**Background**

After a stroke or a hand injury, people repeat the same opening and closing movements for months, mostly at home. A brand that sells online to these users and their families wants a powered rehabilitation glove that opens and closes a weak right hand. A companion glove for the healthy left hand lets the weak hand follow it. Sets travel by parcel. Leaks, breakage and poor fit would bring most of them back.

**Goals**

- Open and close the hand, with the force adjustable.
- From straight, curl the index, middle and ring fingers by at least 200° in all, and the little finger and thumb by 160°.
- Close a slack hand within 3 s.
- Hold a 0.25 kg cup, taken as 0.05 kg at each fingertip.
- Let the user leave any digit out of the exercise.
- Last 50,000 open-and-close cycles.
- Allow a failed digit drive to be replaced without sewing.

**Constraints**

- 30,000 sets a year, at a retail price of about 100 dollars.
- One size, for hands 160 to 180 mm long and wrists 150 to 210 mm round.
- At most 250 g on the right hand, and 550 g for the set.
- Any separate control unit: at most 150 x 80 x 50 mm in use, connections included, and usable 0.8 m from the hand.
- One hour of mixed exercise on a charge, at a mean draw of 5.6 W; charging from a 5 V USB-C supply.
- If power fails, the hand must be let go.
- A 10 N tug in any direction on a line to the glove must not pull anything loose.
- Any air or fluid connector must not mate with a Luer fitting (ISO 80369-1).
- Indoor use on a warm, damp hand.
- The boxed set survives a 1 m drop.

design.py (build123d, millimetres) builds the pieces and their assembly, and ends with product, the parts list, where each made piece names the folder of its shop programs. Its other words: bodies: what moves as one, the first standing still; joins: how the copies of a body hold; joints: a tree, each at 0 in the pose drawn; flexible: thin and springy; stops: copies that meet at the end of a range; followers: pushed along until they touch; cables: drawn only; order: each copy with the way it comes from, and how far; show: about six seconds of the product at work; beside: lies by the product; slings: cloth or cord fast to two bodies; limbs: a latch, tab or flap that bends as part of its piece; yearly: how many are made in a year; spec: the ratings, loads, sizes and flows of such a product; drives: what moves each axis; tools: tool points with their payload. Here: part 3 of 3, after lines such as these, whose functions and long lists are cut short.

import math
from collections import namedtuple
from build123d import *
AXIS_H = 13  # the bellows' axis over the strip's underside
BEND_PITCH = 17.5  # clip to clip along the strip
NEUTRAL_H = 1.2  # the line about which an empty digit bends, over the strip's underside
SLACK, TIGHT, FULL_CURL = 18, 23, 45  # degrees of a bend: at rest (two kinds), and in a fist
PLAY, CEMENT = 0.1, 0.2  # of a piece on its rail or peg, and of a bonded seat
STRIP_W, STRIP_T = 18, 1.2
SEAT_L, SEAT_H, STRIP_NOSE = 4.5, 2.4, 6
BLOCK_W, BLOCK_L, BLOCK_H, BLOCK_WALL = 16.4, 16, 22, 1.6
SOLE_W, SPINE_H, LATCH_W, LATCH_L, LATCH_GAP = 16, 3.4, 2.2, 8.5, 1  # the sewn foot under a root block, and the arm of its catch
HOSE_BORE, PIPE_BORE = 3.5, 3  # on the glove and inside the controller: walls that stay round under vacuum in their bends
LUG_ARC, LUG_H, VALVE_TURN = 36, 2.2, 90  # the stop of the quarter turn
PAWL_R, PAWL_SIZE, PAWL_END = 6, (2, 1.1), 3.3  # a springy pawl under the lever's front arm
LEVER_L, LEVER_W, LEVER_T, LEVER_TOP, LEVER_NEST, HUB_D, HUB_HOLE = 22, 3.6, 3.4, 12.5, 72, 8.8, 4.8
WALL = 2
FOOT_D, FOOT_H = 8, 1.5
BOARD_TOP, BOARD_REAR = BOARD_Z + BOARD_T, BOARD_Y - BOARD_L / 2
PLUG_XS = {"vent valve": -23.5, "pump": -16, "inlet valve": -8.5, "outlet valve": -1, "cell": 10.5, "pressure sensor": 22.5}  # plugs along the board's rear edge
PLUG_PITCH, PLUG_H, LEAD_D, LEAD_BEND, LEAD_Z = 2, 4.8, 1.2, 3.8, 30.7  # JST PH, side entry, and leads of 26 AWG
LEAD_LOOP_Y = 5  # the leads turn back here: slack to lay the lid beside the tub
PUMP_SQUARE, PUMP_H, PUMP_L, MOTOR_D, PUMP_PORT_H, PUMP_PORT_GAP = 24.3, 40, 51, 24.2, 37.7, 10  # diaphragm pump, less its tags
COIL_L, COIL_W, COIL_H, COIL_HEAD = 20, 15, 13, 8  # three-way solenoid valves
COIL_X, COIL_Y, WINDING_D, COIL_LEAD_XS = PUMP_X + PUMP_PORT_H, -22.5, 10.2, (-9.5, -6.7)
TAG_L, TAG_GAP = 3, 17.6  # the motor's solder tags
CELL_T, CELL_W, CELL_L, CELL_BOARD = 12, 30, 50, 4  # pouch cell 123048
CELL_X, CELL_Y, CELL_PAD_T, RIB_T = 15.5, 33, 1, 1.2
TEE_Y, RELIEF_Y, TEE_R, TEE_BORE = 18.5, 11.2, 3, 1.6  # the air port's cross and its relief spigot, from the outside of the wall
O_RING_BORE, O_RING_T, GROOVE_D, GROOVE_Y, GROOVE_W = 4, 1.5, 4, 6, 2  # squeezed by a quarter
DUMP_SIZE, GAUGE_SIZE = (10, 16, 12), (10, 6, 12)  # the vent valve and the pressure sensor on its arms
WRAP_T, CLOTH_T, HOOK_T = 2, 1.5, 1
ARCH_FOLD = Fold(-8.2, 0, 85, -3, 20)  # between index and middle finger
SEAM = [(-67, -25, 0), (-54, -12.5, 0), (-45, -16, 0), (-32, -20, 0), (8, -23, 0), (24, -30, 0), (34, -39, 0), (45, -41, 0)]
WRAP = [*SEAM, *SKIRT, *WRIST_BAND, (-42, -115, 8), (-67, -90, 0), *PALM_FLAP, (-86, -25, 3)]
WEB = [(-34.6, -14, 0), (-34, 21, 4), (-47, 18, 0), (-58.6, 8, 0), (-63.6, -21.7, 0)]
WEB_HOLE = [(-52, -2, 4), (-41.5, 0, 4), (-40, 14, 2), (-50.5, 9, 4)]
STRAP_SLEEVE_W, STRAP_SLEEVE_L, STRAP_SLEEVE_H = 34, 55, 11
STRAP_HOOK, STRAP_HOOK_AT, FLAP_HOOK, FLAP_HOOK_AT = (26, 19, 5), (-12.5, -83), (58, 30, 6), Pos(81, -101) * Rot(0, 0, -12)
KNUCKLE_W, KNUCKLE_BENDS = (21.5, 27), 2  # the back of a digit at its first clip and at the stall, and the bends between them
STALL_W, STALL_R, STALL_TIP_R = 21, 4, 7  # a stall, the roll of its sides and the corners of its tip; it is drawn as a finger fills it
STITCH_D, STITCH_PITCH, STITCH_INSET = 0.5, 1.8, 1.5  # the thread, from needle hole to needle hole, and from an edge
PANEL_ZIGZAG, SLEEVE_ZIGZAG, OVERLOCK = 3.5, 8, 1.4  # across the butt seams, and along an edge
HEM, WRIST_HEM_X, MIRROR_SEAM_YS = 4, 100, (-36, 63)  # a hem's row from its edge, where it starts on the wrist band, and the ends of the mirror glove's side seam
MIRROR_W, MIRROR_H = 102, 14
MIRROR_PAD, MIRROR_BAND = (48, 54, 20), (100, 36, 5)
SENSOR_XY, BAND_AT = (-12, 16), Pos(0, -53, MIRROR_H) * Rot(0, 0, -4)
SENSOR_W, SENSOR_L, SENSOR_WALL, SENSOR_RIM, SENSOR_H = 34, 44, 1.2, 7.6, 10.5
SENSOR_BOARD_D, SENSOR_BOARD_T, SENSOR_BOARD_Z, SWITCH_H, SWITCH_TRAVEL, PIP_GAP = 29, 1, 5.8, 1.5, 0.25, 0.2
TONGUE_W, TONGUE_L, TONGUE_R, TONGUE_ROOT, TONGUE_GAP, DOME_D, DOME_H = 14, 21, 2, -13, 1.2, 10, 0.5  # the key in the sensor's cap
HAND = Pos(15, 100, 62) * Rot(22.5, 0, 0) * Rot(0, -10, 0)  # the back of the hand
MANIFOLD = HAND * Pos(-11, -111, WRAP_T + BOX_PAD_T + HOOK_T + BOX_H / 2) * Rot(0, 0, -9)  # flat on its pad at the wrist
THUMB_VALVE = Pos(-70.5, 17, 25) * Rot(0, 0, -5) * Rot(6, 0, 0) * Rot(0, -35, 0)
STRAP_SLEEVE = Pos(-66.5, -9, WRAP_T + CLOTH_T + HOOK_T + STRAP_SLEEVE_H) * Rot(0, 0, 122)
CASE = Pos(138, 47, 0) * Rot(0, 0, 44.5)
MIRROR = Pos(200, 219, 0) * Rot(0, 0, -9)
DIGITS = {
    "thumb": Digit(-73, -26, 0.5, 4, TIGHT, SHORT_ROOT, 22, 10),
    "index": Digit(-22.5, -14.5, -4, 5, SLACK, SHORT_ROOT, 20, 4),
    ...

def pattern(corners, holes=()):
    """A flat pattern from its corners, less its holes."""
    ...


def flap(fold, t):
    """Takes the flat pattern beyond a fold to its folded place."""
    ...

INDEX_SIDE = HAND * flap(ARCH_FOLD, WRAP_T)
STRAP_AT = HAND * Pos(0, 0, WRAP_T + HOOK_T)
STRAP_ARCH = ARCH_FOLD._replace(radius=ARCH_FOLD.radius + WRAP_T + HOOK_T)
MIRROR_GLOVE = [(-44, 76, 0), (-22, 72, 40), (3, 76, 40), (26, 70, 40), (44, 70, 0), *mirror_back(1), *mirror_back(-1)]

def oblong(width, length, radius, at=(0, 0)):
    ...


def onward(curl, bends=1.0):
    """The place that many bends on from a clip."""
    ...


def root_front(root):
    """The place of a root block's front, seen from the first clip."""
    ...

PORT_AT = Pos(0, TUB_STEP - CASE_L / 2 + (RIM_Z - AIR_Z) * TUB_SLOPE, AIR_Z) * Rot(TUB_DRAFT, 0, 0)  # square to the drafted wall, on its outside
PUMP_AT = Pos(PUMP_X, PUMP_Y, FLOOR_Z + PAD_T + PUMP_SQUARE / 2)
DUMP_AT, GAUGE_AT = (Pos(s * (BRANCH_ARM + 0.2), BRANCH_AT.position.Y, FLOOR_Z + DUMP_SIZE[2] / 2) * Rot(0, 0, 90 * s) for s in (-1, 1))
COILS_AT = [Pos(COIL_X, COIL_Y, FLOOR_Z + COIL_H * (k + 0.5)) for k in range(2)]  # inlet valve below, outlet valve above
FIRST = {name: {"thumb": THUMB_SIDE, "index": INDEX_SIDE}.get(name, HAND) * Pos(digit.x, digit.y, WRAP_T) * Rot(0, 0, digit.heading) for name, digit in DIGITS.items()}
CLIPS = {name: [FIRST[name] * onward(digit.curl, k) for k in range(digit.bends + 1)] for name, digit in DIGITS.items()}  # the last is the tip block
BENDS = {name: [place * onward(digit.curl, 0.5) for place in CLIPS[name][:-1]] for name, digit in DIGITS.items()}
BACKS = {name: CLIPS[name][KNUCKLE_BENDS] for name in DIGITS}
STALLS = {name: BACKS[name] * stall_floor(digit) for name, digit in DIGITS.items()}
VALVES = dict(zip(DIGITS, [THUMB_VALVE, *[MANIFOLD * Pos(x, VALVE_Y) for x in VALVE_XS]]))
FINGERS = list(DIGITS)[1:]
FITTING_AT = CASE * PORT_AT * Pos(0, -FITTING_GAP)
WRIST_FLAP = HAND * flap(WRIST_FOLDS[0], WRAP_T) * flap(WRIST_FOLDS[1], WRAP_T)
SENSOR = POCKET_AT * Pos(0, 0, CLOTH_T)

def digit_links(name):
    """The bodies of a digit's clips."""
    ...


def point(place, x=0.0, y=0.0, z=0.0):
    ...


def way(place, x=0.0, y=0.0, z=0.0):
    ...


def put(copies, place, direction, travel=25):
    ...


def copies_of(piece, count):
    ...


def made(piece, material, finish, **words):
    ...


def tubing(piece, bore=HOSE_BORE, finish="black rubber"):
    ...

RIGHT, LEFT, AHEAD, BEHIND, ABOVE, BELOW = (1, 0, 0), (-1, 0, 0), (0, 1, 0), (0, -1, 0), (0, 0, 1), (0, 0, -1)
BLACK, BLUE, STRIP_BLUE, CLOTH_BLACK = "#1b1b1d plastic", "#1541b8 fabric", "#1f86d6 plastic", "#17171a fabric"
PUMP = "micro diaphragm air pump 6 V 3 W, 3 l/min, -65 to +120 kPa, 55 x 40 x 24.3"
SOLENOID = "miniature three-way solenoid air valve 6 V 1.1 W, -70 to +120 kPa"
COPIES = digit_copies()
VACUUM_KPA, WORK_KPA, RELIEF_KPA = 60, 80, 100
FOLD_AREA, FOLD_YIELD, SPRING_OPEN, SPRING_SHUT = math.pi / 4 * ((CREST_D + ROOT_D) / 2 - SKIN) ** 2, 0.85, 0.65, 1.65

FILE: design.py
VACUUM_PUSH, WORK_PUSH, RELIEF_PUSH = (FOLD_AREA * kpa * AXIS_H / 1000 for kpa in (VACUUM_KPA, FOLD_YIELD * WORK_KPA, FOLD_YIELD * RELIEF_KPA))
BEND_RATED = round(min(VACUUM_PUSH - SPRING_OPEN * TIGHT, WORK_PUSH - SPRING_SHUT * (FULL_CURL - SLACK)) / 1000, 2)
BEND_PEAK = round((RELIEF_PUSH - SPRING_SHUT * (FULL_CURL - SLACK)) / 1000, 2)
BEND_SPEED = 22  # on a slack hand the pump takes all 23 bends from straight to a fist in 2 s; it reaches full pressure in 4 s

# The back of the fingers is cut in parts, whose seams lie under the first and third seats
# The bellows' laps are bonded with neutral-cure RTV silicone adhesive in a fixture, and leak-tested bare. An actuator unclips from the glove, and its clips from the bellows.
bodies, joins, joints, stops, slings, drives, tools, flows, digit_steps, valve_steps = {"frame": ["Hand wrap-1"]}, [], [], [], [], [], [], [], [], []
limbs, followers = [], []

for name, digit in DIGITS.items():
    has, stations, bends = COPIES[name], CLIPS[name], BENDS[name]
    (block, inlet, sole), (knuckle, back, stall), lengths, layers, rings = (has[key] for key in ("root", "cloth", "bellows", "strips", "clips"))
    panel = "Hand wrap-1" if name == "thumb" else "Finger panel-1"
    links = digit_links(name)
    joins += [*[[sole, cloth, "sew"] for cloth in sorted({"Hand wrap-1", panel})], [sole, block, "snap"], [inlet, block, "glue"], [lengths[0], inlet, "press"],
              [layers[0], sole, "sew"], [knuckle, panel, "sew"], [stall, back, "sew"], *[[layer, stall, "sew"] for layer in layers[KNUCKLE_BENDS:]],
              *[[layer, knuckle, "sew"] for layer in layers[1:KNUCKLE_BENDS + 1]], *[[layer, back, "sew"] for layer in layers[KNUCKLE_BENDS:]],
              *[[folds, ring, "snap"] for ring, folds in zip(rings, lengths)], *[[layer, ring, "snap"] for ring, layer in zip(rings, layers)],
              *[[a, b, "glue"] for a, b in zip(lengths, lengths[1:])], *[[a, b, "sew"] for a, b in zip(layers, layers[1:])]]
    for k, (before, bend) in enumerate(zip(links, links[1:])):
        bodies[bend] = [rings[k + 1], lengths[k + 1], layers[k + 1]]
        joints.append({"name": bend, "type": "hinge", "on": before, "moves": bend, "at": point(bends[k], z=NEUTRAL_H), "axis": way(bends[k], *LEFT),
                       "range": [-digit.curl, FULL_CURL - digit.curl], "flexes": lengths[k + 1], "lifted": True})
        slings.append([layers[k + 1], before, bend])
        drives.append({"joint": bend, "by": [rings[k], lengths[k + 1]], "rated": BEND_RATED, "peak": BEND_PEAK, "speed": BEND_SPEED})
    bodies[links[1]].append(knuckle)
    bodies[links[KNUCKLE_BENDS + 1]] += [back, stall]
    bodies[links[-1]].append(layers[-1])
    slings += [[knuckle, "frame", links[KNUCKLE_BENDS]], *[[cloth, links[KNUCKLE_BENDS], links[-1]] for cloth in (back, stall)]]
    tools.append({"on": has["clips"][-1], "at": point(stations[-1]), "payload_kg": 0.05})

    casing, liner, plug, disc, screw = has["valve"]
    valve, tube = f"{name} valve", f"{name.capitalize()} tube-1"
    bodies[valve] = [plug, disc, screw]
    joints.append({"name": valve, "type": "hinge", "on": "frame", "moves": valve, "at": point(VALVES[name]), "axis": way(VALVES[name], *ABOVE),
                   "range": [0, VALVE_TURN], "holds_by": [liner, plug]})
    stops += [{"joint": valve, "at": angle, "between": [plug, casing]} for angle in (0, VALVE_TURN)]
    limbs.append({"name": f"{name} pawl", "of": plug, "box": [[-2, PAWL_R - 0.9, PAWL_END - 1], [2, PAWL_R + 0.9, LEVER_TOP - LEVER_T - 0.2]],
                  "at": point(VALVES[name], 0, PAWL_R, LEVER_TOP - LEVER_T), "axis": way(VALVES[name], *RIGHT), "range": [0, 5]})
    followers.append({"joint": f"{name} pawl", "between": [plug, casing], "toward": -1})
    joins += [[liner, casing, "press"], [tube, casing, "press"], [tube, inlet, "press"],
              ["Thumb loop-1", casing, "press"] if name == "thumb" else [casing, "Distributor-1", "glue"]]
    flows.append({"of": "air", "bar": RELIEF_KPA / 100, "in": point(CASE * PORT_AT, y=TEE_Y - 3), "out": point(stations[-1], y=-2, z=AXIS_H),
                  "open": {valve: 0}, "shut": {valve: LEVER_NEST}, "bore": 1.5})
    valve_steps.append({"group": valve, "steps": [{"put": [casing]}, *[put(part, VALVES[name], ABOVE) for part in (liner, plug)],
                                                  *[put(part, VALVES[name], BELOW) for part in (disc, screw)]]})

    actuator = [{"put": [inlet]}, *[put(folds, place, AHEAD) for folds, place in zip(lengths, stations[:1] + stations)], put(block, stations[0], BEHIND, 30), put(rings, stations[0], LEFT)]
    carrier = [{"put": [knuckle]}, put(back, BACKS[name], ABOVE), *[put(layer, place, ABOVE) for layer, place in zip(layers[::-1], stations[-1:] + stations[::-1])], put(stall, STALLS[name], BELOW)]
    digit_steps += [{"group": f"{name} actuator", "steps": actuator}, {"group": f"{name} carrier", "steps": carrier}]

limbs.append({"name": "fist key", "of": "Sensor cap-1", "at": point(SENSOR, 0, TONGUE_ROOT, SENSOR_H - SENSOR_WALL / 2), "axis": way(SENSOR, *LEFT),
              "box": [[-TONGUE_W / 2 - PLAY, TONGUE_ROOT, SENSOR_RIM], [TONGUE_W / 2 + PLAY, TONGUE_ROOT + TONGUE_L + PLAY, SENSOR_H + 2 * DOME_H]],
              "range": [0, round(math.degrees((PIP_GAP + SWITCH_TRAVEL) / -TONGUE_ROOT))]})

joins += [
    ["Finger panel-1", "Hand wrap-1", "sew"], ["Flap hook-1", "Hand wrap-1", "sew"], ["Strap hook-1", "Strap-1", "sew"], ["Strap-1", "Strap sleeve-1", "sew"],
    ["Palm hook-1", "Strap-1", "sew"], ["Strap hook-1", "Hand wrap-1", "rests"], ["Strap-1", "Hand wrap-1", "rests"],
    ["Manifold pad-1", "Hand wrap-1", "sew"], ["Manifold hook-1", "Manifold base-1", "glue"], ["Manifold hook-1", "Manifold pad-1", "rests"],
    ["Distributor lid-1", "Distributor-1", "glue"], ["Thumb loop-1", "Distributor-1", "press"],
    ["Main hose-1", "Distributor-1", "press"], ["Main hose-1", "Hose fitting-1", "press"], ["Air port-1", "Tub-1", "glue"],
    ["Fitting seal-1", "Hose fitting-1", "press"], ["Fitting seal-1", "Air port-1", "press"], ["Vent valve-1", "Tub-1", "glue"], ["Pressure sensor-1", "Tub-1", "glue"],
    *[["Air branch-1", unit, "press"] for unit in ("Air port-1", "Vent valve-1", "Pressure sensor-1")],
    ["Relief valve-1", "Air port-1", "glue"], ["Pump pad-1", "Tub-1", "glue"], ["Pump head-1", "Pump pad-1", "glue"], ["Pump cushion-1", "Pump head-1", "glue"],
    ["Cell pad-1", "Tub-1", "glue"], ["Cell-1", "Cell pad-1", "glue"], ["Solenoid coil-1", "Tub-1", "glue"], ["Solenoid coil-2", "Solenoid coil-1", "glue"],
    ["Inlet pipe-1", "Pump head-1", "press"], ["Inlet pipe-1", "Solenoid head-1", "press"],
    ["Outlet pipe-1", "Pump head-1", "press"], ["Outlet pipe-1", "Solenoid head-2", "press"],
    ["Vacuum pipe-1", "Solenoid coil-1", "press"], ["Vacuum pipe-1", "Air port-1", "press"],
    ["Pressure pipe-1", "Solenoid head-2", "press"], ["Pressure pipe-1", "Air port-1", "press"],
    ["Face plate-1", "Bezel-1", "glue"], *[[spring, "Control board-1", "solder"] for spring in copies_of("Touch spring", 3)],
    *[[pad, "Tub-1", "glue"] for pad in copies_of("Foot", 4)],
    ["Mirror pad-1", "Mirror glove-1", "sew"], ["Mirror band-1", "Mirror glove-1", "sew"], ["Mirror pocket-1", "Mirror glove-1", "sew"],
    ["Coin clip-1", "Sensor board-1", "solder"],
]

order = [
    *digit_steps, *valve_steps,
    {"group": "manifold", "steps": [
        {"put": ["Distributor-1"]}, put("Distributor lid-1", MANIFOLD, ABOVE), put("Manifold cover-1", MANIFOLD, ABOVE),
        *[put(f"@{name} valve", MANIFOLD, AHEAD) for name in FINGERS], put("Manifold base-1", MANIFOLD, BELOW), put(copies_of("Manifold screw", 3), MANIFOLD, BELOW),
        put("Manifold hook-1", MANIFOLD, BELOW)]},
    {"group": "lid", "steps": [
        {"put": ["Control board-1"]}, put(copies_of("Touch spring", 3), CASE, ABOVE), put("Light mask-1", CASE, ABOVE), put("Bezel-1", CASE, ABOVE),
        put(copies_of("Board screw", 4), CASE, BELOW), put("Face plate-1", CASE, ABOVE)]},
    {"group": "air port", "steps": [{"put": ["Air port-1"]}, put("Relief valve-1", CASE * PORT_AT, BELOW), put("Air branch-1", CASE * PORT_AT, BELOW),
                                    put("Vent valve-1", CASE, LEFT), put("Pressure sensor-1", CASE, RIGHT)]},
    {"group": "hose fitting", "steps": [{"put": ["Hose fitting-1"]}, put("Fitting seal-1", FITTING_AT, AHEAD)]},
    {"group": "controller", "steps": [
        {"put": ["Tub-1"]}, {"put": ["@air port"], "path": [way(CASE * PORT_AT, y=WALL + 0.4), [0, 0, 45]]},
        put("Pump pad-1", CASE, ABOVE, 45), put(["Pump head-1", "Pump motor-1"], CASE, ABOVE, 45),
        *[put([f"Solenoid head-{k}", f"Solenoid coil-{k}"], CASE, ABOVE, 45) for k in (1, 2)],
        *[put(f"{pipe_name} pipe-1", CASE, ABOVE, 45) for pipe_name in ("Inlet", "Outlet", "Vacuum", "Pressure")],
        put("Cell pad-1", CASE, ABOVE, 45), put("Cell-1", CASE, ABOVE, 45), put("Pump cushion-1", CASE, ABOVE), put("@lid", CASE, ABOVE),
        put(copies_of("Case screw", 4), CASE, BELOW, 45), put(copies_of("Foot", 4), CASE, BELOW),
        {**put("@hose fitting", FITTING_AT, BEHIND), "turn": {"at": point(FITTING_AT), "axis": way(FITTING_AT, *AHEAD), "angle": 90}}]},
    {"group": "transmitter", "steps": [{"put": ["Sensor board-1"]}, put("Coin clip-1", MIRROR, BELOW), put("Coin cell-1", MIRROR, AHEAD, 30)]},
    {"group": "sensor", "steps": [{"put": ["Sensor cup-1"]}, put("@transmitter", MIRROR, ABOVE), put("Sensor cap-1", MIRROR, ABOVE),
                                  put(copies_of("Sensor screw", 2), MIRROR, BELOW)]},
    {"group": "mirror glove", "steps": [
        {"put": ["Mirror glove-1"]}, put("Mirror pocket-1", MIRROR, AHEAD, 100), put("@sensor", MIRROR, ABOVE), put(["Mirror pad-1", "Mirror band-1"], MIRROR, ABOVE)]},
    {"group": "strap", "steps": [{"put": ["Strap sleeve-1"]}, {"put": ["Strap-1"], "in_place": "threaded"}, put("Strap hook-1", HAND, BELOW),
                                 put("Palm hook-1", STRAP_SLEEVE, RIGHT)]},
    {"put": ["Hand wrap-1"]}, put("Finger panel-1", HAND, AHEAD), put("Flap hook-1", WRIST_FLAP, BEHIND, 45), put("Manifold pad-1", HAND, ABOVE),
    put("@strap", STRAP_SLEEVE, ABOVE),
    *[step for name in DIGITS for step in (put(COPIES[name]["root"][2], FIRST[name], (0.4, 0, 0.9), 70), put(f"@{name} carrier", FIRST[name], (0.4, 0, 0.9), 70),
                                           {"put": [f"@{name} actuator"], "path": [way(FIRST[name], x=20), way(FIRST[name], y=30, z=60)]})],
    *[put(f"{name.capitalize()} tube-1", FIRST[name], BEHIND) for name in DIGITS],
    {"put": ["@manifold"], "path": [way(MANIFOLD, z=HOOK_T), way(MANIFOLD, y=-25)]},  # into the finger tubes, then down onto its pad
    put("@thumb valve", THUMB_VALVE, BEHIND), put("Thumb loop-1", MANIFOLD, BEHIND), put("Main hose-1", MANIFOLD, BEHIND),
    put("@controller", FITTING_AT, AHEAD), put("@mirror glove", MIRROR, ABOVE),
]


def curled(angle, names=DIGITS):
    """One pressure gives all bends of those digits one angle, counted from straight; None lets them rest."""
    return {f"{name} {k + 1}": 0 if angle is None else angle - DIGITS[name].curl for name in names for k in range(DIGITS[name].bends)}


def levers(shut):
    """A lever is shut past its second click; neighbouring levers nest before they reach their stops."""
    return {f"{name} valve": (LEVER_NEST if name in FINGERS else VALVE_TURN) * (name in shut) for name in DIGITS}


show = [
    {"move": curled(0), "seconds": 1.1},  # vacuum opens the hand
    {"move": levers(["thumb"]), "seconds": 0.3}, {"move": curled(FULL_CURL, FINGERS), "seconds": 2.1},  # the thumb is left out and held straight, and pressure closes the fingers
    {"move": curled(TIGHT, ["thumb"]), "seconds": 1.1},  # let go, the slack thumb comes to lie beside them
    {"move": curled(0, ["thumb"]), "seconds": 1.1}, {"move": curled(None, FINGERS), "seconds": 1.3},  # it is held clear again, and the vent valve lets the fingers go
    {"move": levers(FINGERS), "seconds": 0.3}, {"move": curled(None, ["thumb"]), "seconds": 1.1},  # the fingers are left out, and the thumb is let go
    {"move": levers([]), "seconds": 0.3},
]


def lead(plug, pin, colour, *stations):
    """A wire that leaves its plug rearward and drops past the board's edge; stations are (point, heading) in the controller."""
    x, edge, z = PLUG_XS[plug] + pin * PLUG_PITCH, BOARD_REAR, BOARD_TOP + PLUG_H / 2
    stations = [((x, edge, z), BEHIND), ((x, edge - LEAD_BEND, z - LEAD_BEND), BELOW), *stations]
    return {"d": LEAD_D, "finish": f"{colour} plastic", "through": [["frame", point(CASE, *at), way(CASE, *heading)] for at, heading in stations]}


def hanging_lead(plug, side, colour, end, level):
    """It runs forward under the board at that level, turns back, and drops to its terminal."""
    (x, y, z), start = end, PLUG_XS[plug] + side * PLUG_PITCH / 2
    return lead(plug, side / 2, colour, ((start, BOARD_REAR, LEAD_Z), AHEAD), *[((start, along, level), AHEAD) for along in (COIL_Y, LEAD_LOOP_Y)],
                (((start + x) / 2, LEAD_LOOP_Y + abs(x - start) / 2, level), (math.copysign(1, x - start), 0, 0)),
                *[((x, along, level), BEHIND) for along in (LEAD_LOOP_Y, y + LEAD_BEND)], ((x, y, level - LEAD_BEND), BELOW), ((x, y, z), BELOW))


def pump_lead(side, colour):
    x, y, z = point(PUMP_AT, PUMP_SQUARE / 2 + side * TAG_GAP / 2, -PUMP_L - TAG_L / 2)
    return hanging_lead("pump", side, colour, (x, y, z + 0.2), LEAD_Z)


def vent_lead(side, colour):
    x, y, z = point(DUMP_AT, -DUMP_SIZE[0] / 2 + 1.4, side * LEAD_D * 0.6 - 4, DUMP_SIZE[2] / 2)
    return hanging_lead("vent valve", side, colour, (x, y, z), LEAD_Z + LEAD_D * 1.25)


def gauge_lead(pin, colour):
    """It passes between the cell and the wall, and comes back along the floor."""
    start, lane = PLUG_XS["pressure sensor"] + pin * PLUG_PITCH, CELL_X + CELL_T + 0.9 + (pin + 1) * (LEAD_D + PLAY)
    x, y, z = point(GAUGE_AT, -pin * LEAD_D * 1.25, -GAUGE_SIZE[1])
    radius = (LEAD_Z - z) / 2
    return lead("pressure sensor", pin, colour, ((start, BOARD_REAR, LEAD_Z), AHEAD), *[((lane, along, LEAD_Z), AHEAD) for along in (COIL_Y, LEAD_LOOP_Y)],
                ((lane, LEAD_LOOP_Y + radius, z + radius), BELOW), *[((lane, along, z), BEHIND) for along in (LEAD_LOOP_Y, y + lane - x)], ((x, y, z), LEFT))


def coil_lead(level, side, colour):
    x, y, z = point(COILS_AT[level], COIL_LEAD_XS[level] + side * LEAD_D * 0.6, WINDING_D / 2)
    plug, radius = ("inlet valve", "outlet valve")[level], (LEAD_Z - z) / 2
    return lead(plug, side / 2, colour, ((PLUG_XS[plug] + side * PLUG_PITCH / 2, BOARD_REAR, LEAD_Z), AHEAD), *[((x, along, LEAD_Z), AHEAD) for along in (y, LEAD_LOOP_Y)],
                ((x, LEAD_LOOP_Y + radius, z + radius), BELOW), *[((x, along, z), BEHIND) for along in (LEAD_LOOP_Y, y)])


def cell_lead(pin, colour):
    start, x, z = PLUG_XS["cell"] + pin * PLUG_PITCH, CELL_X + CELL_T / 2, LEAD_Z - (pin + 2) * LEAD_D * 1.25
    return lead("cell", pin, colour, ((start, BOARD_REAR, LEAD_Z), AHEAD), ((start, COIL_Y + COIL_W / 2, LEAD_Z), AHEAD), ((x - 2 * LEAD_BEND, CELL_Y - CELL_L / 2, z), AHEAD),
                ((x - 2 * LEAD_BEND, CELL_Y + 2, z), AHEAD), ((x - LEAD_BEND, CELL_Y + 2 + LEAD_BEND, z), RIGHT), ((x, CELL_Y, z), BEHIND))


def thread(holes, finish, width):
    """Through needle holes (body, place), along the x of each; with a width it is a zigzag."""
    return {"d": STITCH_D, "finish": finish, "through": [[body, point(at, 0, (-1) ** k * width / 2, STITCH_D / 2), way(at, *RIGHT)] for k, (body, at) in enumerate(holes)]}


def stitches(place, line, z, finish, width=0.0, body="frame"):
    """A row of thread along a line of the pattern."""
    count = round(line.length / STITCH_PITCH)
    return thread([(body, place * Pos(line @ (k / count)) * Pos(0, 0, z) * Rot(0, 0, line.tangent_angle_at(k / count))) for k in range(count + 1)], finish, width)


def digit_seams(name, side):
    """On that side of a digit: the row along its foot, the tack on each seat, and the overlocked edge of its cloth."""
    digit, links = DIGITS[name], digit_links(name)
    sole, seat, count = side * (SOLE_W / 2 - STITCH_INSET), side * (STRIP_W / 2 - STITCH_INSET), round(BEND_PITCH / STITCH_PITCH)
    flange = run((sole, root_front(digit.root).position.Y - BLOCK_L + LATCH_W + LATCH_GAP + STITCH_INSET), (sole, -SEAT_L - STITCH_D))
    tack, edge = run((seat, STITCH_INSET - SEAT_L), (seat, SEAT_L - STITCH_INSET)), []
    for bends in (k / count for k in range(count // 3, digit.bends * count - 1)):
        width = KNUCKLE_W[0] + (KNUCKLE_W[1] - KNUCKLE_W[0]) * bends / KNUCKLE_BENDS if bends < KNUCKLE_BENDS else STALL_W
        edge.append((links[round(bends)], FIRST[name] * onward(digit.curl, bends) * Pos(side * (width - OVERLOCK) / 2, 0) * Rot(0, 0, 90)))
    return [stitches(FIRST[name], flange, STRIP_T, CLOTH_BLACK), thread(edge, BLUE, OVERLOCK),
            *[stitches(place, tack, SEAT_H, BLUE, body=link) for link, place in zip(links, CLIPS[name])]]


def overlock(place, corners, finish):
    """Along the edge through these corners of wrap or panel, whose cloth lies to their left."""
    return stitches(place, run(*corners).offset_2d(OVERLOCK, side=Side.LEFT, closed=False), WRAP_T, finish, 2 * OVERLOCK)


def run(*corners):
    return Wire.make_polygon([corner[:2] for corner in corners], close=False)


def topstitch(corners, inset=STITCH_INSET):
    return pattern(corners).wire().offset_2d(-inset)


def box_stitch(side):
    """The part of the row round the strap's hook tape that lies on that side of the arch."""
    (x, y), (width, length, _) = STRAP_HOOK_AT, STRAP_HOOK
    end, near, far = x + side * (width / 2 - STITCH_INSET), y - length / 2 + STITCH_INSET, y + length / 2 - STITCH_INSET
    arch = [ARCH_FOLD.x + row / math.tan(math.radians(ARCH_FOLD.heading)) for row in (near, far)]
    return run((arch[0], near), (end, near), (end, far), (arch[1], far))


seams = [
    *[seam for name in DIGITS for side in (-1, 1) for seam in digit_seams(name, side)],
    overlock(INDEX_SIDE, [WEB[0], (WEB[1][0], WEB[1][1] - WEB[1][2])], BLUE), overlock(INDEX_SIDE, [(WEB[1][0] - WEB[1][2], WEB[1][1] - 1), WEB[2]], BLUE),
    stitches(INDEX_SIDE, run(*SEAM[1:4]), WRAP_T, BLUE, PANEL_ZIGZAG),
    stitches(INDEX_SIDE, topstitch(WEB_HOLE, -STITCH_INSET), WRAP_T, BLUE),
    stitches(STRAP_SLEEVE, run(*[(0, end * (STRAP_SLEEVE_L / 2 - STITCH_INSET)) for end in (-1, 1)]), 0, BLUE, SLEEVE_ZIGZAG),
    stitches(STRAP_AT, box_stitch(1), CLOTH_T, BLUE), stitches(STRAP_AT * flap(STRAP_ARCH, CLOTH_T), box_stitch(-1), CLOTH_T, BLUE),
    stitches(MIRROR * Pos(*SENSOR_XY, MIRROR_H), Wire(topstitch(oblong(*MIRROR_PAD)).edges().sort_by(Axis.X)[3:]), CLOTH_T, CLOTH_BLACK),
    stitches(WRIST_FLAP, Wire([edge for edge in topstitch(WRAP, HEM).edges() if edge.bounding_box().min.X > WRIST_HEM_X]), -STITCH_D, CLOTH_BLACK),
    stitches(MIRROR * Pos(0, -HEM), run(*MIRROR_GLOVE[:5]), MIRROR_H, CLOTH_BLACK),
    stitches(MIRROR, run(*[((MIRROR_W - MIRROR_H - PANEL_ZIGZAG) / 2, y) for y in MIRROR_SEAM_YS]), MIRROR_H, CLOTH_BLACK, PANEL_ZIGZAG),
    stitches(MIRROR * BAND_AT, topstitch(oblong(*MIRROR_BAND)), CLOTH_T, CLOTH_BLACK),
]

product = {
    "name": "Pneumatic hand rehabilitation glove",
    "yearly": 30000,
    "pieces": {
        # Cloth is neoprene faced with fabric; the blue is a two-way stretch grade
        **made("Hand wrap", "fabric", CLOTH_BLACK), **made("Finger panel", "fabric", BLUE), **made("Slack knuckle", "fabric", BLUE), **made("Tight knuckle", "fabric", BLUE),
        **{piece: words for name in DIGITS for side in ("back", "stall") for piece, words in made(f"{name.capitalize()} {side}", "fabric", BLUE).items()},
        **made("Strap", "fabric", BLUE), **made("Strap sleeve", "fabric", BLUE),
        **made("Strap hook", "fabric", CLOTH_BLACK), **made("Palm hook", "fabric", CLOTH_BLACK), **made("Flap hook", "fabric", CLOTH_BLACK),
        **made("Manifold pad", "fabric", CLOTH_BLACK), **made("Manifold hook", "fabric", CLOTH_BLACK),
        **made("Slack strip", "TPU", STRIP_BLUE), **made("Tight strip", "TPU", STRIP_BLUE), **made("Strip end", "TPU", STRIP_BLUE), **made("Strip tip", "TPU", STRIP_BLUE),
        **{piece: words for kind in ("Slack", "Tight", "Short root", "Long root", "Slack tip", "Tight tip")  # high-tear silicone, 80 Shore A, 400 % at break
           for piece, words in made(f"{kind} bellows", "silicone", "black rubber", flexible=True).items()},
        **made("Short root foot", "PP", BLACK), **made("Long root foot", "PP", BLACK),
        **made("Clip", "ABS", BLACK), **made("Tip block", "ABS", BLACK), **made("Root block", "ABS", BLACK), **made("Inlet nipple", "ABS", BLACK),
        **made("Finger valve body", "ABS", BLACK), **made("Thumb valve body", "ABS", BLACK),
        **made("Valve liner", "rubber CR", "black rubber"), **made("Valve plug", "acetal (POM)", "white plastic"),
        **made("Manifold base", "ABS", BLACK), **made("Manifold cover", "ABS", BLACK), **made("Distributor", "ABS", BLACK), **made("Distributor lid", "ABS", BLACK),
        **made("Hose fitting", "acetal (POM)", BLACK), **made("Air port", "ABS", BLACK), **made("Air branch", "silicone", "white rubber"),
        **made("Tub", "ABS", "#2a2b2f plastic"), **made("Bezel", "ABS", "#c8cacd paint"),
        **made("Face plate", "acrylic", "#15181e plastic"), **made("Light mask", "ABS", "white plastic"),
        **made("Control board", "FR4", "green"),
        **made("Pump pad", "foam", "dark grey foam"), **made("Pump cushion", "foam", "dark grey foam"), **made("Cell pad", "foam", "dark grey foam"),
        **made("Mirror glove", "fabric", CLOTH_BLACK), **made("Mirror pad", "fabric", CLOTH_BLACK), **made("Mirror band", "fabric", CLOTH_BLACK),
        **made("Mirror pocket", "fabric", CLOTH_BLACK),
        **made("Sensor cup", "ABS", BLACK), **made("Sensor cap", "ABS", BLACK), **made("Sensor board", "FR4", "green"),
        **{piece: words for name in DIGITS for piece, words in tubing(f"{name.capitalize()} tube").items()},
        **tubing("Thumb loop"), **tubing("Main hose"),
        **{piece: words for name in ("Inlet", "Outlet", "Vacuum", "Pressure") for piece, words in tubing(f"{name} pipe", PIPE_BORE, "white rubber").items()},
        "Pump head": {"bought": PUMP, "material": "PA6", "finish": "#e8e4d4 plastic", "grams": 25},
        "Pump motor": {"bought": PUMP, "material": "steel", "finish": "zinc steel", "grams": 46},
        "Solenoid head": {"bought": SOLENOID, "material": "PA6", "finish": "white plastic", "grams": 2},
        "Solenoid coil": {"bought": SOLENOID, "material": "steel", "finish": "zinc steel", "grams": 13},
        "Vent valve": {"bought": "miniature solenoid vent valve, normally open, 6 V 0.5 W, -70 to +120 kPa", "material": "steel", "finish": "zinc steel", "grams": 7},
        "Pressure sensor": {"bought": "gauge pressure sensor 3.3 V, -100 to +100 kPa, analogue output, on three leads", "material": "PA6", "finish": BLACK, "grams": 1},
        "Fitting seal": {"bought": f"ORING {O_RING_BORE}x{O_RING_T}"},
        "Relief valve": {"bought": f"miniature air relief valve, opens at {RELIEF_KPA} kPa, with a 4 mm solvent socket", "material": "ABS", "finish": "white plastic", "grams": 1},
        "Cell": {"bought": "rechargeable lithium pouch cell 123048, 3.7 V, 1.8 Ah, 2 C, 12 x 30 x 50, with protection board, thermistor and plug",
                 "material": "cell in aluminium foil", "finish": "aluminium", "grams": 35},
        "Coin cell": {"bought": "lithium coin cell CR2032, 3 V, 0.22 Ah", "material": "stainless steel", "finish": "stainless steel", "grams": 3},
        "Coin clip": {"bought": "contact clip for a 20 mm coin cell, surface mount", "material": "phosphor bronze", "finish": "nickel", "grams": 0.4, "flexible": True},
        "Touch spring": {"bought": "touch key spring 9 x 8, tinned", "material": "spring steel", "finish": "zinc steel", "grams": 0.2},
        "Foot": {"bought": f"FOOT {FOOT_D}x{FOOT_H}"},
        "Valve washer": {"bought": "ISO7089 M2.5"}, "Valve screw": {"bought": "TAPPING 2.2x5"}, "Manifold screw": {"bought": "TAPPING 2.2x6.5"},
        "Board screw": {"bought": "TAPPING 2.2x6.5"}, "Case screw": {"bought": "TAPPING 2.2x9.5"}, "Sensor screw": {"bought": "TAPPING 2.2x6.5"},
    },
    "bodies": bodies, "joins": joins, "joints": joints, "stops": stops, "slings": slings, "drives": drives, "tools": tools, "order": order,
    "limbs": limbs, "followers": followers, "beside": ["Mirror glove-1"], "show": show,
    # Rails: 5 V, 0.4 A from the USB-C socket J1 into the charger U1; 3.7 V from the protected cell (3.6 A), on five leads to plug BT1 (two plus and two minus
    #   of 2 A each, thermistor) and through the 3 A fuse F1: 1.9 A while closing, 2.9 A at a start; 6 V from the step-up converter U2 (4 A switch, 5 A choke,
    #   3 A diode): 0.94 A while closing, 1.44 A at a start; 3.3 V, 60 mA from the regulator U5 for the controller U3, receiver U4 and LEDs.
    # Pump motor, 6 V, 0.5 A under load and 1 A at a start: transistor Q1 with its flyback diode, two leads to plug J2.
    # Inlet and outlet solenoid valves, 6 V, 0.18 A each: transistors Q2 and Q3 with their flyback diodes, two leads each to plugs J3 and J4.
    # Vent valve, 6 V, 0.08 A, open when dead: transistor Q7 with its flyback diode, two leads to plug J5; the converter's enable line holds it shut.
    # Pressure sensor, 3.3 V, 2 mA from that enable line: three leads to plug J6, read by U3.
    # Keys: three touch springs soldered to the board, read by U3. The power key, or a flat cell, cuts the converter and all four transistors; the vent valve
    #   opens, and frees every digit whose lever is open of pressure and of vacuum. A shut lever has already vented its digit.
    # Mirror sensor: a switch on a CR2032 cell, 3 V, 12 mA, sent at 433 MHz to U4. The glove has no wire, encoder or brake.
    "cables": [*[wire for side, colour in ((-1, "red"), (1, "black"))
                 for wire in (pump_lead(side, colour), coil_lead(0, side, colour), coil_lead(1, side, colour), vent_lead(side, colour))],
               *[cell_lead(pin, colour) for pin, colour in enumerate(("red", "black", "yellow", "black", "red"), -2)],
               *[gauge_lead(pin, colour) for pin, colour in enumerate(("red", "black", "yellow"), -1)], *seams],
    # The mean draw of pump, coils, vent valve and logic is 5.6 W, on 6.7 Wh.
    "spec": {"grams": 440, "volts": 3.7, "watts": 5.6, "run_hours": 1, "flows": flows},
}
